**Background**

Contract sprayers and larger farms treat fields that are too wet, steep or small for a tractor. They need an unmanned spraying aircraft: a multirotor drone that two people carry from a pickup, fill at the field's edge and fly many short sorties a day. We plan to build 400 a year.

**Goals**

- Carry 30 litres (30 kg) of spray liquid.
- Hover fully loaded for 0.13 h (about 8 minutes) at no more than 8.8 kW.
- Weigh 35.5 kg with the battery and an empty tank.
- Lift at least 1.6 times the loaded weight for short periods, for gusts and climbs.
- Spray at least 8 litres a minute over a swath of at least 5 m.
- Fold for transport by hand, without tools.
- Let everything that holds chemicals be parted from the electronics by hand, for washing.

**Constraints**

- With the rotors turning, it is no wider than 3.2 m, so that it can start from a farm track.
- It uses our field battery: 51.8 V, 28 Ah, 9.5 kg. The body measures 118 x 278 x 323 mm without its handle. It has a vertical groove in each side, and contacts under an overhanging nose. It is swapped by hand between sorties.
- It survives a touchdown at 2 g with a full tank.
- It works in rain, dust and its own spray mist. Wetted parts resist common pesticides and their solvents.
- The cost of one aircraft without battery, with tooling spread over two years, stays under 5,000 euros.

**Design reasoning**

## What 30 kg of liquid asks of the rotors

The pieces add up to an estimated 40.0 kg dry, not 35.5 kg, so I size everything for 70 kg in flight: 687 N, or 172 N per rotor. Leads and hoses add about 1.2 kg: 0.75 kg for the eight arm leads of 8 mm² and about 1 m, and 0.45 kg for the rest. That raises the loads below by 2 %, and the check at the end counts it in weight and hover.

The battery holds 51.8 V x 28 Ah = 1,450 Wh. With 80 % of it usable, 8.8 kW gives 0.13 h. Power therefore decides the rotor area. I assume that 0.58 of the electrical power becomes ideal lifting power.

| Layout | Disc area | Loaded hover | Verdict |
|---|---|---|---|
| Four rotors, 1.0 m | 3.1 m² | 11.2 kW, 0.10 h | too short |
| Six rotors, 1.04 m | 5.1 m² | 8.8 kW | two more drives and fold joints to pay for |
| Four rotors, 1.28 m | 5.1 m² | 8.8 kW, 0.13 h | chosen |

The four rotors stand 1,421 mm apart along the aircraft and 1,477 mm across. Neighbouring tips clear each other by about 140 mm, and the swept width is 1,477 + 1,278 = 2,755 mm.

| Drive | Needs | Has |
|---|---|---|
| Rotor, 2,170 rpm in hover | 7.9 N m (1.8 kW / 227 rad/s) | 8 N m rated, 15 N m peak |
| Nozzle disc, 16,000 rpm | 100 W | 0.06 N m rated |
| Pump, 5 L/min at 3.5 bar | 29 W hydraulic | 0.18 N m at 3,000 rpm = 57 W |

All are bought direct drives without gearing. At peak torque a rotor lifts 15 / 7.9 = 1.9 times its share, 327 N, and that is the arm's load case. Two 15 x 32 x 9 mm ball bearings carry each rotor.

## A tank that leaves with its chemicals

A tank that drops in between the frame's beams would have a 268 x 276 mm opening. It would have to be over 400 mm tall, and would push the avionics out of their bay.

Instead, tank, pumps, flow meter and skids form a module of their own, and the airframe sits on top. Four toggle latches hold the two together. Tapered pegs lead the airframe into sockets in the leg blocks. The left pegs locate it. The right ones are narrower, because the tank's width varies with shrinkage. A fifth peg has a groove in the tank's roof on one side only, so an airframe put on back to front doesn't seat.

The battery hangs 244 mm behind the centre. A vault under the tank's rear half moves the liquid forward against it. A sump drains the tank, and its strainer comes out with the drain cap.

## Arms that fold past each other

The arm is a 50 x 46 mm carbon tube. At the collar's outer edge it carries 327 N x 588 mm = 192 N m, or 55 MPa.

A hinge pin alone would have to take the whole moment. I add a collar 87 mm outboard of it, so pin and collar share the moment as a couple: 327 x 687 / 87 = 2.6 kN at the collar. A strap closes the collar, drawn tight by an eye bolt and a cam lever. A sprung plunger pins the lever. Four M5 screws hold the hinge base to the frame, and the lower two take about 1.5 kN each.

From pin to rotor an arm measures 687 mm, but front and rear pins stand only about 400 mm apart. Folded in one plane, the arms would collide. The front pins therefore lean by 30 degrees, and the front arms fold up and over the rear ones. The price is that half the front collar's load, 1.3 kN, pushes on the strap, and 0.6 kN of that reaches the eye bolt.

The blades fold too. At 3,000 rpm each pulls with 0.205 kg x (314 rad/s)² x 0.28 m = 5.7 kN. A steel bush, seated in hub and bridge, takes this off the M6 bolt.

## A frame between four corners

Two hollow side frames, each with two corner seats, are bonded and bolted to two box beams. Walls are 2.5 mm, and 6 mm where the arm's moment runs to the beams. At its waist a side frame bends with at most 327 N x 710 mm = 232 N m, or 32 MPa without the deck's help. A 1.5 mm deck closes the bay from below and carries the avionics. Walls of 3.5 mm and a 2 mm deck would add about 0.7 kg, and the loaded hover would take 9.1 kW.

## Materials and processes at 400 a year

Die casting and blow moulding would need dearer tools than this volume repays. The cost aim leads to investment casting and rotomoulding.

| Pieces | Material | Process | What it asks of the shape |
|---|---|---|---|
| Side frames, hinge bases | aluminium A356 | investment casting | bores and threads machined afterwards |
| Crossbeams, skid saddles | aluminium 6063-T6 | sawn profile | one constant section |
| Motor mounts | aluminium 6061-T6 | sawn profile, milled | one constant section |
| Deck, pump plates, brackets | aluminium 5052-H32 | laser, some bent | flat blanks |
| Arm roots, straps, levers, hubs, bridges | aluminium 6061-T6 | milling | inside corners to suit the cutter |
| Fold pins, pegs, bushes | stainless steel 303 | turning | round |
| Skids | aluminium 6061-T6 tube | bending in temper T4, then ageing to T6 | one plane, one 70 mm radius |
| Tank | HDPE | rotomoulding | 3 mm wall, large radii, inserts set later |
| Covers, nose tub, board tray | ASA | injection moulding | draft, rounded inside corners |
| Handles, battery guides, leg blocks | PA6-GF30 | injection moulding | ribs and cored bosses |
| Battery rails | acetal | milling | flat back |

Motors, controllers, blades, tubes, pumps, nozzles, latches and cased avionics are bought.

## Skids and touchdown

At 2 g each of the four feet takes 344 N. If the outer leg gives no help, the 28 x 1.5 mm tube bends at the saddle with 344 N x 289 mm / 785 mm³ = 127 MPa.

## Leads and hoses through a moving joint

Everything for an arm runs through a 44 mm port in the frame's corner and the 40 mm bore of the arm's root. Slack bows under the covers and in the side frames pay out what folding takes. The nozzles hang under the rear rotors, 1,576 mm apart, where the downwash spreads the spray, so only the rear arms carry a hose. One M16 plug joins the tank's electronics to the airframe.

Each arm has its own 125 A fuse on the power board, which passes the arm's 110 A peak. The battery's fuse must pass 440 A for all four arms, and alone it could let a short set an arm's lead alight.

The battery slides down two rails onto a socket that floats by 1 mm. The rails carry the weight, not the contacts.

## Order of assembly and service

1. Fit the tank with inserts, necks, skids, pumps and board box, then test it for leaks.
2. Join side frames, hinge bases and beams; add guides, socket, deck and nose.
3. Build the arms with their leads inside, then pin them and fit their locks.
4. Latch the airframe on, close the covers, and fit the propellers and battery.

For washing, the operator pulls the plug and two hoses, opens four latches and lifts the airframe by two handles.

## Check against the brief

| Target | Verdict |
|---|---|
| 30 litres | drawn for 30 litres up to the filler mouths; filling the first tank has to show it |
| Hover 0.13 h at 8.8 kW | power missed by calculation: 698 N x √(698 N / (2 x 1.225 kg/m³ x 5.13 m²)) / 0.58 = 8.97 kW at the full 71.2 kg, leads and hoses included; another 1.0 kg must go, or 1.5 kg with the thicker skid tube, as 70.2 kg take 8.8 kW, with no margin for my assumed 0.58; to be tested |
| 35.5 kg dry | missed: about 41.2 kg estimated, leads and hoses included; no cheap cut reaches 35.5 kg, so would 41.7 kg, with the thicker skid tube that the touchdown needs, do for the buyer? That is about 21 kg for each of two carriers |
| Lift 1.6 times the weight | drives met by calculation, 1.9; 1.6 times takes 8.97 kW x 1.6^1.5 / 51.8 V = 350 A, which the battery's data must confirm; the fold joints are to be load-tested |
| 8 L/min | pumps rated at 10 in all; to be tested through the nozzles |
| Swath 5 m | to be tested |
| Folding by hand | met as to tools: plungers, levers, straps and blades need none; the cam levers' hand force is to be measured |
| Parting by hand | missed in part: tank and pumps come away, but the nozzles stay on the arms, their hoses in side frames and arms, and the pump board on the tank; the nozzles need hand clamps, with their hoses clipped outside side frames and arms and unclipped before folding, and the pump board must move to the airframe, for which the M16 plug's poles have to be checked; the model below has none of this yet, and it isn't released without it |
| Width 3.2 m | met, 2.76 m |
| Field battery | body met, drawn at 118 x 278 x 323 mm; grooves and contacts are to be checked on a real one, as the brief doesn't size them |
| 2 g touchdown | skid tube met in a level touchdown, 127 MPa against a yield of at least 240 MPa; landing on two feet doubles that to 253 MPa, above yield, so the tube needs a 2 mm wall (about 200 MPa, 0.5 kg more), which isn't drawn yet; this landing is then to be tested, as are leg blocks, tank and its inserts |
| Rain, dust, mist, pesticides | to be tested; foam seals the covers, but the four 44 mm corner ports, two 22 mm hose ports and the radar lead's 17 mm port are open round their leads and hoses, and still lack the sealing sleeves they need |
| 5,000 euros | not costed, which must follow before release; four rotors, investment casting, rotomoulding and bought drives serve it |

Weak spots that stay open:

- The motors hover at about their rated 8 N m: 7.9 N m at 70 kg, and 8.1 N m with leads and hoses. That is over the rating, so a motor with a higher one has to be chosen.
- Four rotors leave none to spare if one fails, and 71 kg fall. So the flight controller, whose fence is still to be set, must keep each flight inside it, at no more than 10 m above the ground and 7 m/s. A fall from there lasts √(2 x 10 / 9.81) = 1.4 s and carries 7 x 1.4 = 10 m. The operator keeps people out of the fence and 30 m clear of its edge, as wind, slope and tumbling can add to that. Does the buyer take this risk?
- The hinge base's cradle is an open half-tube, which twists under load and needs a load test.

design.py (build123d, millimetres) builds the pieces and their assembly, and ends with product, the parts list, where each made piece names the folder of its shop programs. Its other words: bodies: what moves as one, the first standing still; joins: how the copies of a body hold; joints: a tree, each at 0 in the pose drawn; stops: copies that meet at the end of a range; followers: pushed along until they touch; cables: drawn only; order: each copy with the way it comes from, and how far; show: about six seconds of the product at work; carries: the load of its use; yearly: how many are made in a year; spec: the ratings, loads, sizes and flows of such a product; drives: what moves each axis; tools: tool points with their payload; balances: it walks, flies, swims or balances. Part 1 of 4:

FILE: design.py
"""Agricultural spraying quadcopter, 30 litre class. The nose points to -x."""
import functools
import math

from build123d import *


# Frame
ARM_Z, FRAME_H, FRAME_WALL, DECK_T = 510, 80, 2.5, 1.5
FRAME_LOW, FRAME_TOP = ARM_Z - FRAME_H / 2, ARM_Z + FRAME_H / 2
DECK_LOW = FRAME_LOW - DECK_T
SEAT, SEAT_W, ARM_ANGLE = (200, 228), 84, 45
SEAT_LIP, SEAT_WALL, CORNER_WALL, CROSS_RIB = 2.5, 6, 6, 16  # the walls that lead the arm's moment to the crossbeam are thicker
PILLAR_L, PILLAR_W, HINGE_TAP, LATCH_TAP = 20, 12, 12.5, 8  # cast pillars take the threads of hinges and latches
FRAME_IN, WAIST_Y, LATCH_Y, WAIST_X, FRAME_X = 138, 192, 208, 46, 174
BEAM_W, BEAM_WALL, SPIGOT_L, GLUE_LINE, SLEEVE_D = 40, 2, 40, 0.25, 8  # the spigots are bonded with epoxy, and the sleeves centre them
SLEEVE_L = BEAM_W - 2 * BEAM_WALL - 0.2
BEAM_X = FRAME_X - BEAM_W / 2
BEAM_BOLT_Y, BEAM_BOLT_Z = 120, (-23, 0, 23)
HEAD_HOLE, LIMITER_D, LIMITER_FLANGE = 10.5, 7, 1  # no bolt clamps plastic: its head bears on the beam, or on a limiter
BEAM_PORT_Y, BEAM_PORT_D = 50, 32
FRAME_PORT_X, FRAME_PORT_Z, FRAME_PORT_D, SEAT_PORT_D = 108, 502, 44, 44
FRAME_POSTS = [(58, 188), (144, 215), (196, 186)]
FRAME_POST_L = 75
ANTENNA = (167, 202)
TOP_RIB, SPRUE, SPRUE_D = 1.5, (0, 151, FRAME_TOP), 13
HANDLE_Y, HANDLE_SCREW_X, HANDLE_H, HANDLE_W = 168, 76, 69, 29
DRAFT, INSIDE_R = 0.6, 1.5  # the mouldings' inside corners are rounded with half their wall

# Fold joint: x along the arm from the seat's face, y toward the pin
FRONT_ROLL, FOLD = 30, 125  # at 130 degrees the rear tubes would meet the front collars
FLANGE_T, HINGE_SCREWS = 9, [(-36, -34), (36, -34), (-37, 24.5), (12, 29)]
HINGE_DOWELS, DOWEL_D, DOWEL_L, DOWEL_HOLE = [(-36, 0), (36, 0)], 4, 12, 6.5
PIN, PIN_D = (35, 36), 8
FORK_GAP, TONGUE_FOOT, FORK_H, FORK_END, ROOT_L, ROOT_SPIGOT = 28, 40, 56, 46, 20, 40
THRUST_T, PRESSER_D, PRESSER_L, SPRING_STACK = 1, 12, 16, 7.6  # disc springs pinch the tongue with 1.9 kN, and 5 N m keep a folded arm in place
TONGUE_H = FORK_GAP - 2 * THRUST_T
COLLAR_X, COLLAR_W, COLLAR_R = 122, 24, 36
CRADLE_BORE, CRADLE_FOOT_BORE = 51, 52.4  # the root swings in the foot
CRADLE_D, CRADLE_FOOT_D, CRADLE_STEP = 63, 68, 44
STRAP_PIN, TRUNNION, CAM_PIN = (24, -35), (-20, 40), (19, 40)
STRAP_R, STRAP_TONGUE, STRAP_OPEN = 32, 12, 110
LOCK_PIN_D, PIN_SEAT, TRUNNION_D, BOLT_SLOT = 5, 4.98, 10, 6.6
NUT_SEAT, NUT_TRAP_W, NUT_TRAP_Z = 4, 8.5, 28.3
CAM_R, CAM_THROW, CAM_PAST, LEVER_W, LEVER_OPEN, LEVER_END, BOLT_OPEN = 8, 2, 25, 20, 135, 150.5, 120
EAR_LIP, EAR_TOP, TAIL_Z = 1.4, 47, 4
CATCH_Y, CATCH_LUG, CATCH_HOLE, CATCH_STROKE = 44, (-5, 3.7), (3.5, 3.6), 4  # a sprung plunger in the strap's lug pins the lever's tail

# Arm and rotor: from the rotor's axis, z from the tube's axis
ARM_L, TUBE_D, TUBE_BORE, TUBE_END = 722, 50, 46, 53
TUBE_START = PIN[0] + ROOT_L / 2
ROOT_PIN_X, ROOT_PIN_L = 30, 5  # from the root's middle; the pin clocks the tube while its glue sets, and backs it up
INDEX_SCREW_X = 20  # two screws through mount and tube keep the rotor's axis upright
MOUNT_X, MOUNT_TOP, MOUNT_FOOT, MOUNT_PAD, MOUNT_SLIT, MOUNT_R = (-44, 26), 31, -44, 5, 2, 28
MOTOR_SCREW, FOOT_SCREW_X, FOOT_SCREW_Y = (18, 34), (-36, 18), 15
CLAMP_SCREW_X, CLAMP_SCREW_Z, CLAMP_EAR = (-24, 6), -33.5, 8
MOTOR_D, BELL_TOP, SHAFT_D = 124, 88, 15
STATOR_D, STATOR_Z, SLOTS, POLES, BEARING_Z = 110, (47, 65), 36, 42, (40, 65)
BLADE_PIVOT, ROOT_R, ROOT_T, WASHER_T, BUSH_D = 44, 16, 8, 2, 10
HUB_EAR, BRIDGE_T, HUB_SCREW = 14, 5, (13, 8)
WASHER_BORE, WASHER_D = 10.5, 30
WAVE_GAP, BUSH_BORE = 0.8, 6.2  # the bolt clamps the bush, and a wave washer presses with 120 N for the folding friction
BUSH_SEAT_D, BUSH_SEAT, BUSH_LEAD = 9.85, 2, 0.3  # the bush stands in hub and bridge, and takes the blade's pull off the bolt
BLADE_ROOM = WAVE_GAP + ROOT_T + 2 * WASHER_T
BUSH_L = BLADE_ROOM + 2 * BUSH_SEAT
HUB_H = HUB_EAR + BLADE_ROOM
BLADE_Z = BELL_TOP + HUB_H - WASHER_T - ROOT_T / 2
ESC_X, ESC_SCREW_X, ESC_SCREW_Z, ESC_CLAMP_T = (-201, -66), (-164, -110), 30, 2
HOSE_PORT_X, LAMP_SCREW_X = 34.5, 46
ESC_PORT_X, ESC_PORT_D, HOSE_SLOT = -184, 24, (20, 12)
# Span from the pivot, leading edge, trailing edge, thickness, pitch angle, rise
BLADE_ROWS = [(0, 14, -14, 7.4, 0, 0), (18, 14.5, -14.5, 7.6, 1, 0), (38, 18, -24, 8.5, 9, 0), (62, 22, -42, 9.5, 17, 1),
              (92, 24, -51, 10, 19, 2), (135, 25, -51, 9.5, 17, 3), (190, 25, -48, 8.5, 14, 4), (260, 24, -44, 7.5, 11, 5),
              (335, 23, -39, 6.5, 9, 6), (410, 21, -34, 5.5, 8, 7), (480, 19, -29, 4.6, 7, 8), (535, 15, -26, 3.8, 6.5, 9),
              (572, 6, -24, 3, 6, 9), (595, -8, -23, 2.2, 6, 9)]

# Covers: foam seals their rims, their seam and the socket; the bay breathes through a membrane in the deck
COVER_WALL, COVER_DRAFT, TUB_DRAFT, TUB_LOW = 2.5, 3, 5, 446
FOAM_T, FOAM_GAP = 3, 2  # free and squeezed
RIM_Z = FRAME_TOP + FOAM_GAP
RIM = [(-420, 515), (-285, 529), (-190, RIM_Z), (260, RIM_Z)]
NOSE_PLAN = [(-193, 103), (-284, 101), (-303, 109), (-343, 97), (-354, 60), (-359, 22)]
COVER_PLAN = [(170, 120), (135, 142), (-130, 142), (-170, 131), *NOSE_PLAN]
CREASE_Y = 72
ROOF = [(-353, 555), (-193, 606), (-110, 618), (-53, 621), (60, 621), (169, 604)]
ROOF_SIDES = [((-343, 95, 553), (-193, CREASE_Y, 606), (-193, 101, 591)), ((-193, CREASE_Y, 606), (-110, CREASE_Y, 618), (-110, 135, 585)),
              ((-53, CREASE_Y, 621), (60, CREASE_Y, 621), (60, 137, 586)), ((60, CREASE_Y, 621), (169, CREASE_Y, 604), (109, 137, 586))]
SEAM = [(-110, 170), (-110, 130), (-53, 84), (-47, 30)]
SEAM_LIP, TAPE_W = 8, 7  # the centre cover's lip runs under the nose cover
WELL, WELL_FLOOR = [(116, 36), (126, 46), (200, 76)], 573.5  # round the battery's nose; its floor drains to the rear
NOSE_POSTS = [(-336, 47, 80), (-237, 86, 100), (-74, 78, 135)]  # x, y, length
CENTRE_POSTS = [(-86, 126, 100), (82, 124, 100)]
BEAM_POST = (154, 88, 40)
CAMERA_Z, RADAR_PORT_X, RADAR_Z, RADAR_SPAN = 470, -304, 412, 100

# Battery
BATTERY_X, BATTERY_Y, BATTERY_Z = (185, 303), 135, (288, 611)
SOCKET_X, SOCKET_TOP, SOCKET_SCREW_Y, SOCKET_FLOAT = 148, 578, 60, 1  # the socket floats, so that the rails carry the pack
SOCKET_BODY, SOCKET_BOSS, RIVET_NUT_D, RIVET_NUT_HEAD = (32, 100), (20, 88), 6, 0.8
GUIDE_Y, GUIDE_END, GUIDE_WALL, GUIDE_FLANGE = 141, 310, 3, 4
RAIL_W, RAIL_H, RAIL_T, RAIL_RAMP, RAIL_PLAY = 76, 78, 12, 3, 0.3
GUIDE_RIB_X, GUIDE_RIB_Z, RIB = (170, 212, 238, 262, 276, 308), (472, 487, 507, 525, 548), 2.8
RAIL_SCREWS = [(x, z) for x in (225, 287) for z in (497, 535)]

# Tank and landing gear
TANK_WALL, TANK_R, TANK_BLEND, TANK_X, TANK_LOW, SHOULDER, HUMP_TOP, HUMP_Y = 3, 10, 6, 173, 128, 380, 460, 150.5
BELLY_Y, SHOULDER_Y, WING_Y, WING_LOW, WING_EDGE, CHINE_Z = 170, 223, 284, 180, 228, 298
CHEEK = [(120, TANK_LOW), (226, TANK_LOW), (271, 231), (264, 330), (245, SHOULDER), (120, SHOULDER)]
PUMP_BAY_Y, BATTERY_BAY_Y, BAY_BLEND = 125, 148, 2
VAULT_X, VAULT_Y, VAULT_TOP, VAULT_R = -50, 128, 345, 20  # a vault under the rear half parts the liquid, and sets its weight against the battery's
SUMP_X, SUMP_D, SUMP_LOW = -111, 78, 114
KEY_PEG, KEY_GROOVE = (-126, 0), (44, 18)  # turned round, the airframe stands on this peg and doesn't seat
FILLER, FILLER_LEAN, NECK_D, NECK_H, NECK_BORE, NECK_PITCH = (265, 361), 30, 112, 33, 102, 4
NECK_FLANGE, NECK_RELIEF, NECK_PILOT, NECK_ROOT, MOUTH_D = 2.5, 6, 6, 107, 86  # the pilot leads the cap square onto its three turns
CAP_H, CAP_WALL, CAP_RECESS = 25, 3.5, 0.6
CAP_SEAT_D, CAP_SEAT, GASKET_GRIP = 107.5, 3.5, 1  # the gasket is pressed into a pocket that stays as moulded, clear of gate and thread
TANK_SCREW_HOLE = 5.2  # wide, as the inserts' places scatter with the tank's shrinkage
INSERT_D, INSERT_L = 8, 12  # set hot into moulded pockets, not moulded in
SKID_D, SKID_WALL, SKID_R, SKID_LEAN, SKID_Y, SKID_TOP = 28, 1.5, 70, 13, 180, 446
SKID_MIDDLE = WING_LOW - SKID_D / 2
SKID_CORNERS = [(100, SKID_TOP), (222, SKID_TOP), (494, 174), (449, SKID_D / 2), (245, SKID_D / 2), (166, SKID_MIDDLE)]  # x, z
SADDLE_X, SADDLE_W, SADDLE_SCREW, SADDLE_EAR = 92, 30, 22, 6
SADDLE_Y = SKID_Y + (SKID_TOP - SKID_MIDDLE) * math.tan(math.radians(SKID_LEAN))
BLOCK_X, BLOCK_W, BLOCK_T, BLOCK_GAP, BLOCK_SEAT, PEG_X = 124, 100, 28, 0.1, 22, 36
PEG_SOCKET, PEG_D, PEG_TIP, PEG_L, PEG_TAPER, PEG_TAP = 14, (13, 9), 4, 22, 14, 9.5  # the left pegs locate, the right ones leave room for the tank's shrinkage
KEEPER_Z, BLOCK_EDGE_X, BLOCK_LOW_Z, BLOCK_LOW_X = (409, 425), 41, 389, (22, 38)
LATCH_X, LATCH_SCREW_Z = BLOCK_X - BLOCK_EDGE_X, (490, 520)
PUMP_Y, PUMP_Z, PUMP_PLATE_T, PUMP_OFF = 62, 163, 6, 34
PUMP_SCREWS = [(y, z) for y in (-35, 35) for z in (46, 80)]
PUMP_PLATE_SCREWS = [(-35, 63), (35, 63)]
METER_Z, TRAY_Z, SENSOR, INLET_LEAN = 362, 414, (SUMP_X, 90), 25
VENT_STEM, VENT_HOLE, VENT_R = 4.5, 2.5, 5.5

# Boards: middle, size, holes from the middle
BOARD_POST, BOARD_T, POWER_BOARD_T, BOARD_R = 10, 1.6, 2, 3
POWER_BOARD = dict(x=68, size=(104, 150), holes=(45, 68))
SIGNAL_BOARD = dict(x=-212, size=(56, 140), holes=(21, 63))
PUMP_BOARD = dict(size=(124, 40), holes=(56, 0))
ARM_PLUG, PLUG_PITCH, PLUG_HOLE, LEAD_HOLE = (18, 48), 17, 6, 7.5
POWER_PLUGS = {"plus": (30, -14), "minus": (30, 14), "avionics": (-43, -10), "tank": (-43, -30), "link": (-43, 28), "battery": (46, 32), "rear left": (42, -50), "rear right": (42, 50)}
SIGNAL_PLUGS = {"front left": (8, -55), "rear left": (-4, -53), "front right": (8, 53), "rear right": (-4, 53), "radio": (8, -40), "supply": (-4, -37), "link": (8, 37),
                "tank": (-20, -44), "pulses": (-10, -16), "data": (-10, 9), "camera": (-20, 29), "radar": (-20, 45)}
PUMP_PLUGS = {"supply": (38, 10), "signal": (16, 12), "left pump": (38, -13), "right pump": (-38, -13), "meter": (0, -13), "level": (18, -13)}

# Metric screws and nuts
PITCH = {3: 0.5, 4: 0.7, 5: 0.8, 6: 1, 8: 1.25}
POINT = 0.3  # the length of a twist drill's point, in diameters
CAP_HEAD, BUTTON_HEAD, KEY, NUT_FLATS = {3: 5.5, 4: 7, 5: 8.5, 6: 10}, {3: 5.7, 4: 7.6, 5: 9.5, 6: 10.5}, {3: 2, 4: 2.5, 5: 3, 6: 4, 7: 5}, {4: 7, 5: 8, 6: 10, 8: 13, 16: 20}

ADD, CUT, KEEP, APART = Mode.ADD, Mode.SUBTRACT, Mode.INTERSECT, Mode.PRIVATE
X, Y, Z = Vector(1, 0, 0), Vector(0, 1, 0), Vector(0, 0, 1)
SIDES = (-1, 1)


# Features that the pieces share

def tan(angle):
    return math.tan(math.radians(angle))


def polar(r, angle, about=(0, 0)):
    return about[0] + r * math.cos(math.radians(angle)), about[1] + r * math.sin(math.radians(angle))


def touch(start, r, about=(0, 0), hand=1):
    """Where a line from the start touches the circle."""
    u, v = start[0] - about[0], start[1] - about[1]
    return polar(r, math.degrees(math.atan2(v, u) + hand * math.acos(r / math.hypot(u, v))), about)


def four(a, b):
    return [(i * a, j * b) for i in SIDES for j in SIDES]


def about_x(half):
    """An outline from its half, mirrored about its first axis."""
    return [*half, *((a, -b) for a, b in reversed(half) if b)]


def about_y(half):
    """An outline from its half, mirrored about its second axis."""
    return [*half, *((-a, b) for a, b in reversed(half) if a)]


def rectangle(us, vs):
    return [(us[0], vs[0]), (us[1], vs[0]), (us[1], vs[1]), (us[0], vs[1])]


def span(width, middle=0):
    return middle - width / 2, middle + width / 2


def between(ribs):
    """The pockets between ribs that stand at these places."""
    return [(a + RIB / 2, b - RIB / 2) for a, b in zip(ribs, ribs[1:])]


def inset(points, by):
    """The polygon, anticlockwise, with each side moved inward."""
    p = [Vector(*q) for q in points]
    if sum(p[i - 1].cross(p[i]).Z for i in range(len(p))) < 0:
        p.reverse()
    normals = [Z.cross(p[i] - p[i - 1]).normalized() for i in range(len(p))]
    moved = [q + (a + b) * (by / (1 + a.dot(b))) for q, a, b in zip(p, normals, normals[1:] + normals[:1])]
    return [(q.X, q.Y) for q in moved]


def outline(plane, points, r=0):
    with BuildSketch(plane) as sketch:
        Polygon(*inset(points, 0), align=None)
        if r:
            fillet(sketch.vertices(), r)
    return sketch.sketch


def pad(points, heights, plane=Plane.XY, r=0, draft=0, mode=ADD):
    """Extrudes a polygon between two heights; with draft it narrows from the first to the second."""
    start, end = heights
    first, lean = outline(plane.offset(start), points, r), abs(end - start) * tan(draft)
    if draft:
        return loft([first, outline(plane.offset(end), inset(points, lean), r and r - lean)], ruled=True, mode=mode)
    return extrude(first, end - start, dir=plane.z_dir, mode=mode)


def brick(xs, ys, zs, **how):
    return pad(rectangle(xs, ys), zs, **how)


def rib_pocket(xs, ys, zs, plane=Plane.XY):
    """The drafted room between four ribs, rounded in its corners and at its floor."""
    with BuildPart() as room:
        brick(xs, ys, zs, plane=plane, draft=-DRAFT)
        fillet(room.edges() - room.faces().sort_by(Axis(plane.origin, plane.z_dir))[-1].edges(), INSIDE_R)
    return room.part


def peg(at, way, d, length, draft=0):
    plane = Plane(Vector(at), z_dir=way)
    return Solid.make_cone(d / 2, d / 2 - length * tan(draft), length, plane) if draft else Solid.make_cylinder(d / 2, length, plane)


def rod(at, way, d, length, draft=0):
    """A round boss or pin, which narrows along its way by the draft."""
    add(peg(at, way, d, length, draft))


def rods(places, way, d, length, draft=0):
    add([peg(at, way, d, length, draft) for at in places])


def holes(places, way, d, depth, draft=0):
    add([peg(at, way, d, depth, draft) for at in places], mode=CUT)


def blind_holes(places, way, d, depth):
    """Drilled holes that end in the drill's point."""
    for at in places:
        turned([(0, 0), (d / 2, 0), (d / 2, depth), (0, depth + POINT * d)], Plane(Vector(at), z_dir=way), CUT)


def blind_threads(places, way, d, depth):
    """Tapped holes, their cores drilled two pitches deeper."""
    holes(places, way, d, depth)
    holes(places, way, d - PITCH[d], depth + 2 * PITCH[d])


def turned(profile, plane=Plane.XY, mode=ADD):
    """Revolves (radius, height) points about the plane's normal."""
    section = outline(Plane(plane.origin, plane.x_dir, -plane.y_dir), profile)
    return revolve(section, Axis(plane.origin, plane.z_dir), mode=mode)


def inside_corners(sketch):
    """The corners of a sketch that a cutter leaves round."""
    face = sketch.faces()[0]
    return [v for v in sketch.vertices() if sum(face.is_inside((*polar(0.1, a, (v.X, v.Y)), 0)) for a in range(5, 360, 15)) > 13]


def creases(part, hollow=True, over=8):
    """The edges at which two faces meet in a valley, or in a ridge, and turn by over so many degrees."""
    faces = {}
    for face in part.faces():
        for edge in face.edges():
            faces.setdefault(edge, []).append(face)
    normals = {edge: [face.normal_at(edge @ 0.5) for face in pair] for edge, pair in faces.items() if len(pair) == 2 and edge.length > 0.01}
    return [edge for edge, (a, b) in normals.items() if a.get_angle(b) > over and part.solid().is_inside(edge @ 0.5 + (a - b).normalized() * 0.2) == hollow]


def point(place, x=0, y=0, z=0):
    return (place * Pos(x, y, z)).position


def heading(place, way):
    return point(place, *way) - place.position


def facing(at, way):
    """The place of a screw, nut or insert whose own z points that way."""
    return Plane(Vector(at), z_dir=way).location


# Frame

def seat(sx, sy=1):
    """The middle of a corner's end face, with x along the arm."""
    return Pos(sx * SEAT[0], sy * SEAT[1], ARM_Z) * Rot(0, 0, sy * (90 - sx * (90 - ARM_ANGLE)))


SEAT_IN, SEAT_OUT = polar(SEAT_W / 2, ARM_ANGLE - 90, SEAT), polar(SEAT_W / 2, ARM_ANGLE + 90, SEAT)
FRAME_EDGE = [(FRAME_X, SEAT_IN[1] - (SEAT_IN[0] - FRAME_X) * tan(ARM_ANGLE)), SEAT_IN, SEAT_OUT,
              (SEAT_OUT[0] - (SEAT_OUT[1] - LATCH_Y) / tan(ARM_ANGLE), LATCH_Y), (WAIST_X + LATCH_Y - WAIST_Y, LATCH_Y), (WAIST_X, WAIST_Y)]
FRAME_PLAN = about_y([(FRAME_X, FRAME_IN), *FRAME_EDGE])
HINGE_TAPS = {s: [point(seat(s), 0, s * y, z) for y, z in HINGE_SCREWS] for s in SIDES}
DOWEL_SEATS = {s: [point(seat(s), 0, *p) for p in HINGE_DOWELS] for s in SIDES}
LATCH_TAPS = [(s * LATCH_X, LATCH_Y, z) for s in SIDES for z in LATCH_SCREW_Z]


@functools.cache
def frame_room():
    roof, half = FRAME_TOP - FRAME_WALL, SEAT_W / 2
    with BuildPart() as room:
        with BuildSketch(Plane.XY.offset(FRAME_LOW)) as plan:
            Polygon(*inset(FRAME_PLAN, FRAME_WALL), align=None)
            for s in SIDES:
                walls = [(0, half), (-PILLAR_L, half), (-PILLAR_L, half - PILLAR_W), (-SEAT_WALL, half - PILLAR_W), (-SEAT_WALL, PILLAR_W - half),
                         (-PILLAR_L, PILLAR_W - half), (-PILLAR_L - 8, CORNER_WALL - half), (-90, CORNER_WALL - half), (-90, -half), (0, -half)]
                Polygon(*inset([tuple(point(seat(s), x, s * y))[:2] for x, y in walls], 0), align=None, mode=CUT)
                Polygon(*inset(rectangle((s * (FRAME_X - BEAM_W), s * FRAME_X), (FRAME_IN, FRAME_IN + CORNER_WALL)), 0), align=None, mode=CUT)
        extrude(amount=roof - FRAME_LOW)
        for x, thick in about_y([(0, FRAME_WALL), (LATCH_X + (PILLAR_W - CORNER_WALL) / 2, CORNER_WALL)]):
            brick(span(thick, x), (FRAME_IN, LATCH_Y), (roof, roof - CROSS_RIB), draft=DRAFT, mode=CUT)
        for s in SIDES:
            y, z = HINGE_SCREWS[-1]
            brick((-PILLAR_L, 0), span(PILLAR_W, s * y), (z - 5, FRAME_H / 2), plane=Plane(seat(s)), mode=CUT)
            brick(span(PILLAR_W, s * LATCH_X), (LATCH_Y - PILLAR_W, LATCH_Y), (LATCH_SCREW_Z[0] - 6, roof), mode=CUT)
        holes([(*p, roof) for p in about_y(FRAME_POSTS)], -Z, 10, roof - FRAME_LOW - FRAME_POST_L, 5)
    return room.part


def make_side_frame(drilled=True):
    """A side beam, cast in one with its two corner seats."""
    with BuildPart() as frame:
        pad(FRAME_PLAN, (FRAME_LOW, FRAME_TOP))
        ends = [seat(s).position + Z * FRAME_H / 2 for s in SIDES]
        rim = frame.edges().group_by(Axis.Z)[-1]
        chamfer([e for e in rim if e.center().Y > FRAME_IN + 1 and min((e.center() - p).length for p in ends) > 1], 2)
        for s in SIDES:
            across = Plane((s * BEAM_X, FRAME_IN, ARM_Z), X, -Y)
            spigot = inset(rectangle(span(BEAM_W), span(FRAME_H)), BEAM_WALL + GLUE_LINE)
            pad(spigot, (0, SPIGOT_L - 2), across, r=3)
            pad(spigot, (SPIGOT_L - 2, SPIGOT_L), across, r=3, draft=25)
            pad(inset(spigot, FRAME_WALL), (SPIGOT_L, 0), across, r=2, mode=CUT)
            flank = -s * SEAT_W / 2
            pad([(-20, flank), (-17, flank + s * 3), (0, flank + s * 3), (0, flank - s * SEAT_LIP), (-10, flank - s * SEAT_LIP)], span(FRAME_H), Plane(seat(s)))
            for x in (-54, -40):  # upright ribs on the corner's flank
                pad([(x - 6, s * 41.5), (x + 3, s * 41.5), (x + 2, s * 44.5), (x - 2, s * 44.5)], (-34, 26), Plane(seat(s)))
            pad([(-21, -s * 41.5), (-20, -s * 45.5), (-13, -s * 45.5), (-8, -s * 41.5)], (-32, 20), Plane(seat(s)))  # and one on its inner flank
            for y in (-24, -8, 8, 24):  # short ribs behind the seat's upper edge
                brick((-9, -1), span(3, y), (FRAME_H / 2, FRAME_H / 2 + TOP_RIB), plane=Plane(seat(s)))
        rod(SPRUE, Z, SPRUE_D + 1, TOP_RIB)  # the sprue is cut off at this pad
        add(frame_room(), mode=CUT)
        holes([(s * FRAME_PORT_X, FRAME_IN, FRAME_PORT_Z) for s in SIDES], Y, FRAME_PORT_D, FRAME_WALL + 1, 3)
        holes([(x, WAIST_Y, 503 + z) for x, z in four(20, 20)], -Y, 4, 1)  # blind spots for an accessory
        holes([(*p, FRAME_TOP) for p in about_y(FRAME_POSTS)], -Z, 4.8, 6, 1)
        holes([(s * HANDLE_SCREW_X, HANDLE_Y, FRAME_TOP) for s in SIDES], -Z, 5.7, FRAME_WALL, 1)
        holes([(*p, FRAME_TOP) for p in about_y([ANTENNA])], -Z, 8.5, FRAME_WALL, 1)
        if drilled:
            for s, corner in zip(SIDES, map(seat, SIDES)):
                blind_threads(HINGE_TAPS[s], heading(corner, -X), 5, HINGE_TAP)
                blind_holes(DOWEL_SEATS[s], heading(corner, -X), DOWEL_D, DOWEL_HOLE)
                holes([corner.position], heading(corner, -X), SEAT_PORT_D, SEAT_WALL + 1)
            blind_threads(LATCH_TAPS, -Y, 4, LATCH_TAP)
            holes([(FRAME_X, BEAM_BOLT_Y, ARM_Z + z) for z in BEAM_BOLT_Z], -X, SLEEVE_D + 0.1, 2 * FRAME_X)
    return frame.part


BEAM_BOLTS = [(s * BEAM_BOLT_Y, z) for s in SIDES for z in BEAM_BOLT_Z]
BEAM_NUTS = about_x([(SOCKET_X, SOCKET_SCREW_Y), BEAM_POST[:2]])


def crossbeam(rear):
    with BuildPart() as beam:
        with BuildSketch(Plane.XZ):
            Rectangle(BEAM_W, FRAME_H)
            Rectangle(BEAM_W - 2 * BEAM_WALL, FRAME_H - 2 * BEAM_WALL, mode=CUT)
        extrude(amount=FRAME_IN, both=True)
        holes([(BEAM_W / 2, *p) for p in BEAM_BOLTS], -X, 5.5, BEAM_W)
        if rear:
            holes([(x - BEAM_X, y, FRAME_H / 2) for x, y in BEAM_NUTS], -Z, RIVET_NUT_D, BEAM_WALL)
        else:
            holes([(BEAM_W / 2, s * BEAM_PORT_Y, 0) for s in SIDES], -X, BEAM_PORT_D, BEAM_W)
    return beam.part


def make_front_beam():
    return crossbeam(False)


def make_rear_beam():
    return crossbeam(True)


# Cased units on the deck: middle and size
POWER_MODULE, RADIO, RTK = ((-72, 0), (64, 40, 18)), ((-72, -48), (58, 42, 14)), ((-72, 48), (58, 42, 16))
COMPASS = (-298, 62), (24, 30, 10)  # in the nose, 400 from the battery leads
UNIT_SCREWS = [(x + s * (size[0] / 2 + 6), y) for (x, y), size in (POWER_MODULE, RADIO, RTK, COMPASS) for s in SIDES]
BOARD_POSTS = [(board["x"] + x, y) for board in (POWER_BOARD, SIGNAL_BOARD) for x, y in four(*board["holes"])]
DECK_NUTS = [*(p for x, y in FRAME_POSTS for p in four(x, y)), *((x, s * y) for x, y, _ in NOSE_POSTS + CENTRE_POSTS for s in SIDES),
             *UNIT_SCREWS, *BOARD_POSTS, (0, 0)]
CLINCH_HOLE = 5.4  # for self-clinching nuts M4
LEFT_PEGS, RIGHT_PEGS = (about_y([(BLOCK_X - PEG_X, s * SKID_Y)]) for s in SIDES)
PEGS = [*LEFT_PEGS, KEY_PEG, *RIGHT_PEGS]
BAY_VENT, BAY_VENT_D = (0, 112), 12
HOSE_PORT, LEAD_PORT, DECK_PORT_D = (-192, 208), (-256, 62), 22
DECK_PORTS = about_x([HOSE_PORT, LEAD_PORT])
DECK_BREAK = 0.3  # hands meet its rim when the airframe is lifted off


def make_deck():
    """Closes the side frames from below and carries the avionics"""
    with BuildPart() as deck:
        with BuildSketch() as plan:
            Polygon(*about_x([*about_y(FRAME_EDGE), (-FRAME_X, 93.5), (-300, 90.5), (-330, 84), (-344, 52)]), align=None)
            fillet(plan.vertices(), 2)
            with Locations(BAY_VENT):
                Circle(BAY_VENT_D / 2, mode=CUT)
            with Locations(DECK_NUTS):
                Circle(CLINCH_HOLE / 2, mode=CUT)
            with Locations(PEGS):
                Circle(2.65, mode=CUT)
            with Locations(DECK_PORTS):
                Circle(DECK_PORT_D / 2, mode=CUT)
        extrude(amount=DECK_T)
        chamfer([edge for face in deck.faces().filter_by(Plane.XY) for edge in face.outer_wire().edges()], DECK_BREAK)
    return deck.part


def locating_peg(d):
    """Hangs under the deck"""
    with BuildPart() as piece:
        turned([(0, 0), (d / 2, 0), (d / 2, PEG_TAPER - PEG_L), (PEG_TIP / 2, -PEG_L), (0, -PEG_L)])
        blind_threads([(0, 0, 0)], -Z, 5, PEG_TAP)
    return piece.part


def make_wide_peg():
    return locating_peg(PEG_D[0])


def make_narrow_peg():
    return locating_peg(PEG_D[1])


HANDLE_SIDE = [(98, -10), (98, 20), (53, HANDLE_H)]
HANDLE_ARCH = [(58, 0), (57, 18), (38, 42)]
HANDLE_WALL = 3


def handle_body(wall):
    with BuildPart() as body:
        pad(inset(about_y([(HANDLE_SIDE[0][0] + 1, -10), *HANDLE_SIDE[1:]]), wall), span(40), Plane.XZ)
        brick(span(240), span(HANDLE_W + 2 - 2 * wall), (-5, 80), draft=1, mode=KEEP)
        fillet([e for e in body.edges().filter_by(Axis.Y) if e.center().Z > 0], 16 - wall)
        fillet([e for e in body.edges() if e.center().Z > -4 and abs(e.center().Y) > 5], 12 - wall)
        for s in SIDES:
            if wall:
                holes([(s * HANDLE_SCREW_X, 0, 0)], Z, 18, 60, -1)
            else:
                for edge in span(5, s * 34):  # a bead at each end of the grip
                    pad(about_y([(HANDLE_W / 2 + 2.4, 20), (HANDLE_W / 2 + 1.2, HANDLE_H + 1.5)]), (s * 34, edge), Plane.YZ, r=13.5, draft=40)
    return body.part


def make_handle():
    with BuildPart() as handle:
        add(handle_body(0))
        add(handle_body(HANDLE_WALL), mode=CUT)
        pad(about_y([(120, -20), (120, 0), *HANDLE_ARCH]), span(60), Plane.XZ, mode=CUT)
        holes([(s * HANDLE_SCREW_X, 0, 4) for s in SIDES], Z, 12.5, 70, -1)
        holes([(s * HANDLE_SCREW_X, 0, 4) for s in SIDES], -Z, 5.7, 4, 1)
    return handle.part


def battery_guide(side):
    """A ribbed cheek beside the corner seat; it leans on the corner's flank, and its flange shares the rear beam's bolts."""
    shift = SEAT_IN[0] - SEAT_IN[1] + 0.3
    outer, lip, face = GUIDE_Y + GUIDE_WALL, BATTERY_X[1] + 1, FRAME_X + GUIDE_FLANGE
    plan = [(FRAME_X + 0.3, GUIDE_Y), (GUIDE_END, GUIDE_Y), (GUIDE_END - 0.3, 154), (214, 214 - shift), (FRAME_X + 0.4, FRAME_X + 0.4 - shift)]
    out = Plane((0, 0, 0), Z, Y)
    with BuildPart() as guide:
        pad(plan, (FRAME_LOW, FRAME_TOP))
        brick((FRAME_LOW, FRAME_TOP), (100, 400), (GUIDE_Y, 200), plane=out, draft=DRAFT, mode=KEEP)
        brick((FRAME_LOW, FRAME_TOP), (lip + 2, GUIDE_END), (GUIDE_Y, 118), plane=out, draft=DRAFT)
        pad([(FRAME_X, 108), (face - 0.2, 108), (face + 0.1, GUIDE_Y), plan[0], (FRAME_X, GUIDE_Y - 0.7)], span(FRAME_H - 8, ARM_Z))
        fillet(ShapeList(creases(guide.part)).filter_by(Axis.Z), INSIDE_R)
        add([rib_pocket(zs, xs, (outer, 190), out) for zs in between(GUIDE_RIB_Z) for xs in between(GUIDE_RIB_X)], mode=CUT)
        holes([(FRAME_X, BEAM_BOLT_Y, ARM_Z + z) for z in BEAM_BOLT_Z], X, LIMITER_D, GUIDE_FLANGE)
        holes([(x, outer, z) for x, z in RAIL_SCREWS], -Y, 4.5, GUIDE_WALL)
        if side < 0:
            mirror(about=Plane.XZ, mode=Mode.REPLACE)
    return guide.part


def make_left_guide():
    return battery_guide(-1)


def make_right_guide():
    return battery_guide(1)


RAIL_X = sum(x for x, _ in RAIL_SCREWS) / 4
RAIL_HOLES = [(x - RAIL_X, z - FRAME_TOP) for x, z in RAIL_SCREWS]


def make_battery_rail():
    """Runs in the pack's groove and carries its shoulder: y up from its top, z toward the pack"""
    with BuildPart() as rail:
        ramp = RAIL_RAMP / tan(30)
        brick(span(RAIL_W), (-RAIL_T, RAIL_T), (ramp, 0), plane=Plane.XZ, draft=30)
        split(bisect_by=Plane.XY)
        brick(span(RAIL_W), (-RAIL_H, -ramp), (0, RAIL_T))
        holes([(*p, 0) for p in RAIL_HOLES], Z, 4, RAIL_T)
    return rail.part


# Fold joints

FORK_FLOOR = PIN[1] - TUBE_D / 2
FOLD_STOP = [polar(along, FOLD, polar(FORK_FLOOR, FOLD - 90, PIN)) for along in (4, 9)]
BOLT_STOP = polar(NUT_FLATS[5] / math.sqrt(3), BOLT_OPEN - 90, TRUNNION)  # swung past upright, the bolt stays open on its nut's corner
NUT_TRAP = [(-50, NUT_TRAP_Z), (BOLT_STOP[0] + (NUT_TRAP_Z - BOLT_STOP[1]) / tan(BOLT_OPEN), NUT_TRAP_Z), polar(20, BOLT_OPEN, BOLT_STOP), (-50, 60)]


def hinge_flange(roll):
    return Plane(Rot(-roll, 0, 0) * Plane.YZ.location)


def hinge_base(hand, roll, drilled):
    """Flange, tongue, cradle and the collar's fixed jaw; the pin stands along z."""
    collar = Plane.YZ.offset(COLLAR_X - COLLAR_W / 2)
    flange = hinge_flange(roll)
    with BuildPart() as base:
        turned([(0, 0), (CRADLE_FOOT_D / 2 + 3, 0), (CRADLE_FOOT_D / 2 + 3, FLANGE_T), (CRADLE_FOOT_D / 2, FLANGE_T + 4), (CRADLE_FOOT_D / 2, CRADLE_STEP),
                (CRADLE_D / 2, CRADLE_STEP + 3), (CRADLE_D / 2, COLLAR_X), (0, COLLAR_X)], Plane.YZ)
        split(bisect_by=Plane.XZ, keep=Keep.TOP)
        brick(span(SEAT_W), span(FRAME_H), (0, FLANGE_T), plane=flange, r=7)
        with BuildSketch(collar):
            Circle(COLLAR_R)
            Rectangle(60, 100, align=(Align.MIN, Align.CENTER), mode=CUT)
            with Locations(TRUNNION):
                Circle(9)
            Polygon(polar(COLLAR_R, 165), (0, 30), (0, COLLAR_R), (-6, COLLAR_R), polar(9, 25, TRUNNION), polar(9, 165, TRUNNION), align=None)
            with Locations(STRAP_PIN):
                Circle(7)
            Polygon(polar(COLLAR_R, 235), (-4, STRAP_PIN[1] - 7), polar(7, -90, STRAP_PIN), polar(7, 90, STRAP_PIN), (8, STRAP_PIN[1] + 7), (0, -TUBE_D / 2 - 1), align=None)
        extrude(amount=COLLAR_W)
        with BuildSketch():
            Polygon((FLANGE_T - 1, PIN[1] - 12), polar(8, -81, PIN), polar(8, 35, PIN), *FOLD_STOP, (FLANGE_T + 4, 43), (FLANGE_T - 1, 40), align=None)
            with Locations(PIN):
                Circle(8)
        extrude(amount=TONGUE_H / 2, both=True)
        pad(about_x([(FLANGE_T - 1, TONGUE_FOOT / 2), (PIN[0] - 14, TONGUE_H / 2)]), (-30.5, -41), Plane.XZ)
        turned([(0, 0), (CRADLE_FOOT_BORE / 2, 0), (CRADLE_FOOT_BORE / 2, CRADLE_STEP), (CRADLE_BORE / 2, CRADLE_STEP + 3),
                (CRADLE_BORE / 2, collar.origin.X - 4), (TUBE_D / 2, collar.origin.X), (TUBE_D / 2, 150), (0, 150)], Plane.YZ, CUT)
        brick(span(BOLT_SLOT, COLLAR_X), (-50, 10), (TRUNNION[1] - 2.7, 60), mode=CUT)
        pad(NUT_TRAP, span(NUT_TRAP_W, COLLAR_X), Plane.YZ, mode=CUT)  # the eye bolt's nut sets the cam's grip: three flats past touching
        brick(span(STRAP_TONGUE + 0.5, COLLAR_X), (STRAP_PIN[0] - 10, 50), (-60, -20), mode=CUT)
        holes([flange.from_local_coords(p) for p in HINGE_SCREWS], X, 5.8, FLANGE_T)
        if drilled:
            holes([(*PIN, TONGUE_H / 2)], -Z, PIN_D, TONGUE_H)
            holes([collar.from_local_coords(TRUNNION)], X, TRUNNION_D, COLLAR_W)
            holes([collar.from_local_coords(STRAP_PIN)], X, PIN_SEAT, COLLAR_W)
            blind_holes([flange.from_local_coords(p) for p in HINGE_DOWELS], X, DOWEL_D, DOWEL_HOLE)
        if hand < 0:
            mirror(about=Plane.XZ, mode=Mode.REPLACE)
    return base.part


def make_front_left_hinge(drilled=True):
    return hinge_base(1, FRONT_ROLL, drilled)


def make_front_right_hinge(drilled=True):
    return hinge_base(-1, FRONT_ROLL, drilled)


def make_rear_left_hinge(drilled=True):
    return hinge_base(-1, 0, drilled)


def make_rear_right_hinge(drilled=True):
    return hinge_base(1, 0, drilled)


ROOT_BORE = 40
ROOT_PIN_WAYS = [Vector(0, *polar(1, s * (90 + roll))) for s in SIDES for roll in (0, FRONT_ROLL)]  # one hole for each arm's place


def make_arm_root():
    """The fork on the fold pin, with a spigot that is bonded into the tube."""
    with BuildPart() as root:
        with BuildSketch(Plane.YZ) as eye:
            Circle(TUBE_D / 2)
            Polygon(*inset(about_x([(FORK_END, FORK_H / 2), (14, FORK_H / 2), polar(TUBE_D / 2, 101)]), 0), align=None)
            fillet([v for v in eye.vertices() if v.X > 10], 2)
        extrude(amount=ROOT_L / 2, both=True)
        rod((ROOT_L / 2, 0, 0), X, TUBE_BORE - 0.2, ROOT_SPIGOT)
        chamfer(root.edges().group_by(Axis.X)[-1], 0.8)
        holes([(-ROOT_L / 2, 0, 0)], X, ROOT_BORE, ROOT_L + ROOT_SPIGOT)
        brick(span(ROOT_L), (TUBE_D / 2, 50), span(FORK_GAP), mode=CUT)
        holes([(0, PIN[1], FORK_H / 2)], -Z, PIN_D, FORK_H)
        holes([(0, PIN[1], 0)], -Z, PRESSER_D, FORK_H)
        for way in ROOT_PIN_WAYS:
            holes([X * ROOT_PIN_X], way, DOWEL_D, TUBE_D)
    return root.part


PRESSER_OUT = TONGUE_H / 2 + PRESSER_L - FORK_H / 2
PIN_GRIP, PIN_THREAD = FORK_H + PRESSER_OUT + SPRING_STACK, 12
PIN_HEAD_H, PIN_KEY, PIN_KEY_L, PIN_PILOT = 4, 4, 3, 4.1  # a hexagon key ISO 2936 holds the pin against its lock nut
PIN_PROFILE = [(0, PIN_HEAD_H), (6, PIN_HEAD_H), (6.5, PIN_HEAD_H - 0.5), (6.5, 0), (3.98, 0), (3.98, 0.4 - PIN_GRIP), (3.58, -PIN_GRIP), (2.3, -PIN_GRIP), (2.3, -PIN_GRIP - 1.5),
               (3, -PIN_GRIP - 1.5), (3, 0.7 - PIN_GRIP - PIN_THREAD), (2.3, -PIN_GRIP - PIN_THREAD), (0, -PIN_GRIP - PIN_THREAD)]


def make_fold_pin():
    with BuildPart() as pin:
        turned(PIN_PROFILE)
        blind_holes([(0, 0, PIN_HEAD_H)], -Z, PIN_PILOT, PIN_HEAD_H)
        pad(hexagon(PIN_KEY), (PIN_HEAD_H - PIN_KEY_L, PIN_HEAD_H), mode=CUT)
    return pin.part


CAM_CENTRE = polar(CAM_THROW, 180 - CAM_PAST, CAM_PIN)
EAR_FACE = CAM_CENTRE[0] - CAM_R


def make_lock_strap():
    """Closes the collar round the tube; 2 mm stay open at its ear, so that the cam squeezes."""
    with BuildPart() as strap:
        with BuildSketch(Plane.YZ) as band:
            Circle(STRAP_R)
            Polygon((0, 0), polar(60, -48), (60, 60), (2, 60), (2, 10), align=None, mode=KEEP)
            Polygon(*rectangle((2, EAR_FACE), (24, EAR_TOP)), align=None)
            fillet([v for v in inside_corners(band) if v.Y > 10], 5.5)
            Polygon(*rectangle((2, EAR_FACE + EAR_LIP), (CAM_CENTRE[1], EAR_TOP)), align=None)  # the lip keeps the shut cam from riding up
            with Locations(CAM_CENTRE):
                Circle(CAM_R, mode=CUT)
            Circle(TUBE_D / 2, mode=CUT)
            fillet(band.vertices().group_by(Axis.Y)[-1], 1)
        extrude(amount=COLLAR_W / 2, both=True)
        end, heel = polar(TUBE_D / 2, -48), [polar(along, STRAP_OPEN - 90, polar(10, STRAP_OPEN + 180, STRAP_PIN)) for along in (3, 6)]
        with BuildSketch(Plane.YZ):
            with Locations(STRAP_PIN):
                Circle(6.5)
            Polygon(end, touch(end, 6.5, STRAP_PIN), touch(heel[0], 6.5, STRAP_PIN, -1), *heel, touch(heel[1], STRAP_R), polar(STRAP_R - 4, -22), align=None)
        extrude(amount=STRAP_TONGUE / 2, both=True)
        brick(span(STRAP_TONGUE), (STRAP_R - 4, CATCH_Y + 6), CATCH_LUG)
        fillet([e for e in strap.edges().filter_by(Axis.X) if abs(e.center().Y - STRAP_R) < 1 and round(e.center().Z, 1) in CATCH_LUG], 5.5)
        holes([(0, CATCH_Y, CATCH_LUG[0])], Z, 6, 10)
        brick(span(BOLT_SLOT), (0, 20), (STRAP_R + 2, 60), mode=CUT)
        holes([(-COLLAR_W / 2, *STRAP_PIN)], X, LOCK_PIN_D + 0.1, COLLAR_W)
    return strap.part


def make_cam_lever():
    """Lies on the strap, its cam 25 degrees past centre."""
    with BuildPart() as lever:
        with BuildSketch(Plane.YZ) as side:
            with BuildLine():
                ThreePointArc(polar(37.5, 62), polar(35, 38), polar(STRAP_R + 0.02, 15))
                Polyline(polar(STRAP_R + 0.02, 15), (38, TAIL_Z), (67, TAIL_Z), (67, 8), (41, 10))
                TangentArc(polar(CAM_R, 44, CAM_CENTRE), (41, 10), tangent=polar(1, 44 - 90))
                Line(polar(CAM_R, 44, CAM_CENTRE), polar(37.5, 62))
            make_face()
            with Locations(CAM_CENTRE):
                Circle(CAM_R)
            fillet(inside_corners(side), 5.5)
            fillet(side.vertices().group_by(Axis.X)[-1], 1.5)
        extrude(amount=LEVER_W / 2, both=True)
        brick(span(BOLT_SLOT), (0, 50), (CAM_PIN[1] - 9, 60), mode=CUT)
        holes([(-LEVER_W / 2, *CAM_PIN)], X, PIN_SEAT, LEVER_W)
        blind_holes([(0, CATCH_Y, TAIL_Z)], Z, *CATCH_HOLE)
    return lever.part


def make_trunnion():
    with BuildPart() as trunnion:
        Cylinder(TRUNNION_D / 2 - 0.03, COLLAR_W, rotation=(0, 90, 0))
        chamfer(trunnion.edges().filter_by(GeomType.CIRCLE), 0.5)
        holes([(0, -TRUNNION_D / 2, 0)], Y, 5.1, TRUNNION_D)
        brick(span(NUT_TRAP_W + 1), (-TRUNNION_D, -NUT_SEAT), span(TRUNNION_D), mode=CUT)
    return trunnion.part


# Rotor drives

MOUNT_WINDOW = dict(xs=(-32, 14), zs=(-9, 13), r=5.5)


def mount_section():
    """The extruded profile: motor pad, ring, clamp ears and the nozzle's foot."""
    under = MOUNT_TOP - MOUNT_PAD
    with BuildSketch() as section:
        Circle(MOUNT_R)
        Polygon(*about_y([(19, 15), (19, under), (39, under), (39, MOUNT_TOP)]), align=None)
        Polygon(*about_y([(20, MOUNT_FOOT), (20, MOUNT_FOOT + 5), (CLAMP_EAR, MOUNT_FOOT + 5), (CLAMP_EAR, -20)]), align=None)
        fillet([v for v in section.vertices() if abs(v.Y) > 1], 1)
        Circle(TUBE_D / 2, mode=CUT)
    return section.sketch


def make_motor_mount():
    with BuildPart() as mount:
        extrude(Plane.YZ.offset(MOUNT_X[0]) * mount_section(), MOUNT_X[1] - MOUNT_X[0], dir=X)
        brick(MOUNT_X, span(MOUNT_SLIT), (MOUNT_FOOT, 0), mode=CUT)
        brick(MOUNT_WINDOW["xs"], MOUNT_WINDOW["zs"], span(70), plane=Plane.XZ, r=MOUNT_WINDOW["r"], mode=CUT)
        holes([(*p, MOUNT_TOP) for p in four(*MOTOR_SCREW)], -Z, 4.5, MOUNT_PAD)
        holes([(x, 0, CLAMP_SCREW_Z) for x in CLAMP_SCREW_X], Y, 4.5, CLAMP_EAR)
        holes([(x, 0, CLAMP_SCREW_Z) for x in CLAMP_SCREW_X], -Y, 4, CLAMP_EAR)
        holes([(x, s * FOOT_SCREW_Y, MOUNT_FOOT) for x in FOOT_SCREW_X for s in SIDES], Z, 4, 5)
        holes([(INDEX_SCREW_X, -TUBE_D, 0)], Y, 4, 2 * TUBE_D)
    return mount.part


ESC_CLAMP_W, ESC_CLAMP_TOP, ESC_CLAMP_NOTCH = 68, ESC_SCREW_Z + 6, (40, 6)


def make_esc_clamp():
    with BuildPart() as clamp:
        with BuildSketch(Plane.YZ):
            for r, mode in ((TUBE_D / 2 + ESC_CLAMP_T, ADD), (TUBE_D / 2, CUT)):
                Circle(r, mode=mode)
                Rectangle(2 * r, ESC_CLAMP_TOP, align=(Align.CENTER, Align.MIN), mode=mode)
        extrude(amount=ESC_CLAMP_W / 2, both=True)
        brick(span(ESC_CLAMP_NOTCH[0]), (ESC_CLAMP_NOTCH[1], 60), span(70), plane=Plane.XZ, r=6, mode=CUT)
        holes([(x, -35, ESC_SCREW_Z) for x in span(ESC_SCREW_X[1] - ESC_SCREW_X[0])], Y, 3.4, 70)
    return clamp.part


HUB_TOWER, HUB_FOOT, HUB_PILOT = 2 * (BLADE_PIVOT - ROOT_R) - 0.6, 3, (12, 4)
HUB_POCKET = dict(xs=span(36), zs=(HUB_EAR + 1, HUB_H - 3), deep=2, r=3.5)

def make_hub():
    with BuildPart() as hub:
        with BuildSketch():
            SlotCenterToCenter(2 * BLADE_PIVOT, 2 * ROOT_R)
        extrude(amount=HUB_H)
        for s in SIDES:
            brick((s * HUB_TOWER / 2, s * 70), span(40), (HUB_EAR, HUB_H), mode=CUT)
            brick((s * HUB_TOWER / 2, s * 70), span(40), (0, HUB_FOOT), mode=CUT)
            brick(HUB_POCKET["xs"], HUB_POCKET["zs"], (s * ROOT_R, s * (ROOT_R - HUB_POCKET["deep"])), plane=Plane.XZ, r=HUB_POCKET["r"], mode=CUT)
        holes([(s * BLADE_PIVOT, 0, 0) for s in SIDES], Z, 6, HUB_H)
        holes([(s * BLADE_PIVOT, 0, HUB_EAR) for s in SIDES], -Z, BUSH_SEAT_D, BUSH_SEAT)
        holes([(*p, 0) for p in four(*HUB_SCREW)], Z, 4.5, HUB_H)
        holes([(*p, HUB_H) for p in four(*HUB_SCREW)], -Z, 8, 8)
        holes([(0, 0, 0)], Z, HUB_PILOT[0], HUB_H)
    return hub.part


BRIDGE_GROOVE = (68, 14, 1.5)


def make_bridge():
    with BuildPart() as bridge:
        with BuildSketch():
            RectangleRounded(2 * (BLADE_PIVOT + ROOT_R) - 2, 2 * ROOT_R - 2, 10)
        extrude(amount=BRIDGE_T)
        with BuildSketch(Plane.XY.offset(BRIDGE_T)):
            SlotOverall(*BRIDGE_GROOVE[:2])
        extrude(amount=-BRIDGE_GROOVE[2], mode=CUT)
        holes([(s * BLADE_PIVOT, 0, 0) for s in SIDES], Z, 6.2, BRIDGE_T)
        holes([(s * BLADE_PIVOT, 0, 0) for s in SIDES], Z, BUSH_SEAT_D, BUSH_SEAT)
    return bridge.part


def make_blade_bush():
    with BuildPart() as bush:
        rod((0, 0, 0), Z, BUSH_D - 0.2, BUSH_L)
        chamfer(bush.edges().filter_by(GeomType.CIRCLE), BUSH_LEAD)
        holes([(0, 0, 0)], Z, BUSH_BORE, BUSH_L)
    return bush.part


def blade_section(row, hand):
    """A cambered aerofoil with a small land at each edge; at the root it fills out to an oval."""
    x, lead, trail, thick, pitch, rise = row
    foil, land = min(pitch / 6, 1), 0.5
    sides = []
    for up in (1, -1):
        side = []
        for k in range(9):
            c = (1 - math.cos(k * math.pi / 8)) / 2
            y = lead + (trail - lead) * c
            shape = foil * 2.6 * math.sqrt(c) * (1 - c) + (1 - foil) * 2 * math.sqrt(c * (1 - c))
            camber = foil * 0.1 * (lead - trail) * c * (1 - c)
            side.append(Vector(x, hand * y, rise + y * tan(pitch) + camber + up * (land + (thick / 2 - land) * shape)))
        sides.append(side)
    upper, lower = sides
    return Face(Wire([Edge.make_spline(upper, parameters=list(range(9))), Edge.make_line(upper[-1], lower[-1]),
                      Edge.make_spline(lower[::-1], parameters=list(range(9))), Edge.make_line(lower[0], upper[0])]))


def blade(hand):
    """Hand 1 turns anticlockwise seen from above. The eye is solid laminate, and bears 6 kN at full speed."""
    with BuildPart() as piece:
        loft([blade_section(row, hand) for row in BLADE_ROWS])
        turned([(0, -ROOT_T / 2), (ROOT_R - 1, -ROOT_T / 2), (ROOT_R, -1.5), (ROOT_R, 1.5), (ROOT_R - 1, ROOT_T / 2), (0, ROOT_T / 2)], Plane((0, 0, 0), -X, Z))
        holes([(0, 0, -ROOT_T)], Z, BUSH_D, 2 * ROOT_T)
    return piece.part


def make_cw_blade():
    return blade(-1)


def make_ccw_blade():
    return blade(1)


# Covers

def facet(a, b, c):
    """The plane through three points, facing up, with x from the first to the second."""
    a, b, c = Vector(a), Vector(b), Vector(c)
    normal = (b - a).cross(c - a)
    return Plane(a, b - a, normal if normal.Z > 0 else -normal)


ROOF_FACETS = [facet((a[0], 0, a[1]), (b[0], 0, b[1]), (b[0], 1, b[1])) for a, b in zip(ROOF, ROOF[1:])]
SIDE_FACETS = {s: [facet(*((x, s * y, z) for x, y, z in corners)) for corners in ROOF_SIDES] for s in SIDES}
COVER_WELLS = [*((x, s * y, FRAME_LOW + length) for x, y, length in NOSE_POSTS + CENTRE_POSTS for s in SIDES),
               *((BEAM_POST[0], s * BEAM_POST[1], FRAME_TOP + RIVET_NUT_HEAD + BEAM_POST[2]) for s in SIDES)]
NOSE_ZONE, CENTRE_ZONE = (about_x([(x, SEAM[0][1]), *SEAM]) for x in (-400, 200))
LIP_STEP, COVER_R = COVER_WALL + FOAM_GAP, COVER_WALL / 2
SCOOP, SCOOP_PLAN, RECESS_DEEP = facet((-335, 0, 565), (-200, 0, 602), (-200, 1, 602)), about_x([(140, 41), (60, 49), (0, 52)]), 4


def under_rim(lift=0):
    with BuildPart() as under:
        pad([*((x, z + lift) for x, z in RIM), (RIM[-1][0], 380), (RIM[0][0], 380)], span(420), Plane.XZ)
    return under.part


def beside_seam(zone, back=0):
    """The room on one side of the seam, set back from it."""
    with BuildPart() as room:
        pad(inset(zone, back + 0.1 - (RIM_Z - 505) * tan(DRAFT)), (505, 640), draft=DRAFT)
    return room.part


@functools.cache
def hull(depth):
    """The plain facets of both top covers, so deep under their skin."""
    with BuildPart() as body:
        pad(inset(about_x(COVER_PLAN), depth - (RIM_Z - 505) * tan(COVER_DRAFT)), (505, 640), draft=COVER_DRAFT)
        for plane in [*ROOF_FACETS, *SIDE_FACETS[1], *SIDE_FACETS[-1]]:
            split(bisect_by=plane.offset(-depth), keep=Keep.BOTTOM)
    return body.part


def recess(plane, points, wall, slope, past=0, mode=CUT):
    """A recess in the skin, or its back so much further in; its flanks may run on past its floor."""
    pad(inset(points, past * tan(slope) - wall * tan(45 - slope / 2)), (-RECESS_DEEP - wall - past, 2), plane, draft=-slope, mode=mode)


def scoop(wall):
    """It runs out toward the nose; with a wall, its back, blended into the roof."""
    with BuildPart() as hollow:
        recess(SCOOP, SCOOP_PLAN, wall, 50, past=2 * wall, mode=ADD)
        if wall:
            brick((0, 180), span(140), (-wall, 10), plane=ROOF_FACETS[0])
            fillet(creases(hollow.part, over=30), COVER_R)
            split(bisect_by=SCOOP.offset(-RECESS_DEEP - wall))
        else:
            fillet(ShapeList(creases(hollow.part, hollow=False)) - hollow.faces().sort_by(SortBy.AREA)[-1].edges(), COVER_R)
    return hollow.part


def raised_panel(wall):
    pad(inset(about_x([(52, 72), (-22, 50)]), wall * tan(20)), (-8 - wall, 1.5 - wall), ROOF_FACETS[2], draft=50)


def side_recesses(wall):
    for s in SIDES:
        recess(SIDE_FACETS[s][2], [(22, s * 18), (86, s * 18), (102, s * 60), (8, s * 60)], wall, 55)


def dome(wall):
    """Over the GNSS receiver."""
    with BuildPart() as crown:
        turned([(0, 610), (46 - wall / 2, 610), (46 - wall / 2, 621 - wall), (39 - wall / 2, 629 - wall), (0, 631 - wall)])
        if wall:
            fillet(crown.edges().filter_by(GeomType.CIRCLE).sort_by(Axis.Z)[-1], COVER_R)
    return crown.part


def battery_well(wall):
    pad(inset(about_x(WELL), -wall), (WELL_FLOOR - wall, 640), draft=-1, mode=CUT)


@functools.cache
def canopy():
    """The faceted skin of both top covers."""
    with BuildPart() as skin:
        add(hull(0))
        raised_panel(0)
        side_recesses(0)
        add(dome(0))
        battery_well(0)
        fillet(creases(skin.part, over=30), COVER_R)
        add(scoop(0), mode=CUT)
    return skin.part


def eaves(room):
    """The edges of a cover's room that would leave a notch in the cover."""
    return [edge for edge in creases(room, hollow=False, over=31) if edge.center().Z > RIM[0][1]]


def screw_bosses():
    holes(COVER_WELLS, Z, 13, 45, -1)


def screw_wells():
    holes([Vector(at) + Z * COVER_WALL for at in COVER_WELLS], Z, 8.6, 45, -1)
    holes(COVER_WELLS, Z, 4.8, COVER_WALL)


@functools.cache
def nose_room():
    """The room under the nose cover."""
    with BuildPart() as room:
        add(hull(COVER_WALL))
        raised_panel(COVER_WALL)
        screw_bosses()
        fillet(eaves(room.part), COVER_R)
        add(scoop(COVER_WALL), mode=CUT)
    return room.part


def make_nose_cover():
    with BuildPart() as cover:
        add(canopy())
        add([nose_room(), under_rim()], mode=CUT)
        add(beside_seam(NOSE_ZONE), mode=KEEP)
        screw_wells()
    return cover.part


@functools.cache
def centre_room():
    """The room under the centre cover and its lip."""
    behind = beside_seam(CENTRE_ZONE, COVER_WALL)
    with BuildPart() as room:
        add(hull(COVER_WALL) & behind)
        battery_well(COVER_WALL)
        side_recesses(COVER_WALL)
        fillet(eaves(room.part), COVER_R)
        screw_bosses()
        fillet(eaves(room.part), COVER_R / 2)
        add(dome(COVER_WALL) & behind)
        add(hull(LIP_STEP + COVER_WALL) - beside_seam(CENTRE_ZONE, COVER_WALL + 1))
    return room.part


def make_centre_cover():
    behind = beside_seam(CENTRE_ZONE)
    with BuildPart() as cover:
        add([canopy() & behind, hull(LIP_STEP) - behind])
        add(under_rim(), mode=CUT)
        fillet(creases(cover.part, over=60), SEAM_LIP - TAPE_W)  # the lip's root, beside the tape
        add(beside_seam(CENTRE_ZONE, -SEAM_LIP), mode=KEEP)
        add(centre_room(), mode=CUT)
        pad(inset(socket_plan(SOCKET_BOSS), -SOCKET_FLOAT - 0.5), (WELL_FLOOR - COVER_WALL, WELL_FLOOR), r=4, mode=CUT)
        screw_wells()
    return cover.part


def socket_plan(size):
    return rectangle(span(size[0], SOCKET_X), span(size[1]))


TUB_PLAN = about_x([(-150, NOSE_PLAN[0][1]), *NOSE_PLAN[1:]])
TUB_FRONT = Plane((NOSE_PLAN[-1][0] + (529 - CAMERA_Z) * tan(TUB_DRAFT), 0, CAMERA_Z), -Y, (-1, 0, -tan(TUB_DRAFT)))
TUB_FLANGE, CAMERA_SCREW_Y, BRACKET_SCREW_Y, BRACKET_X = 3, 15, 41, -330
TUB_SILL = DECK_LOW - 7  # it passes under the deck's nuts
TUB_PORTS, TUB_PORT_D = [(RADAR_PORT_X, 0, TUB_LOW), (LEAD_PORT[0], -LEAD_PORT[1], TUB_LOW)], 17  # for the leads of radar and tank
CAMERA_HOLES = [(TUB_FRONT.from_local_coords((y, 6)), 3.4 if y else 8) for y in (-CAMERA_SCREW_Y, 0, CAMERA_SCREW_Y)]
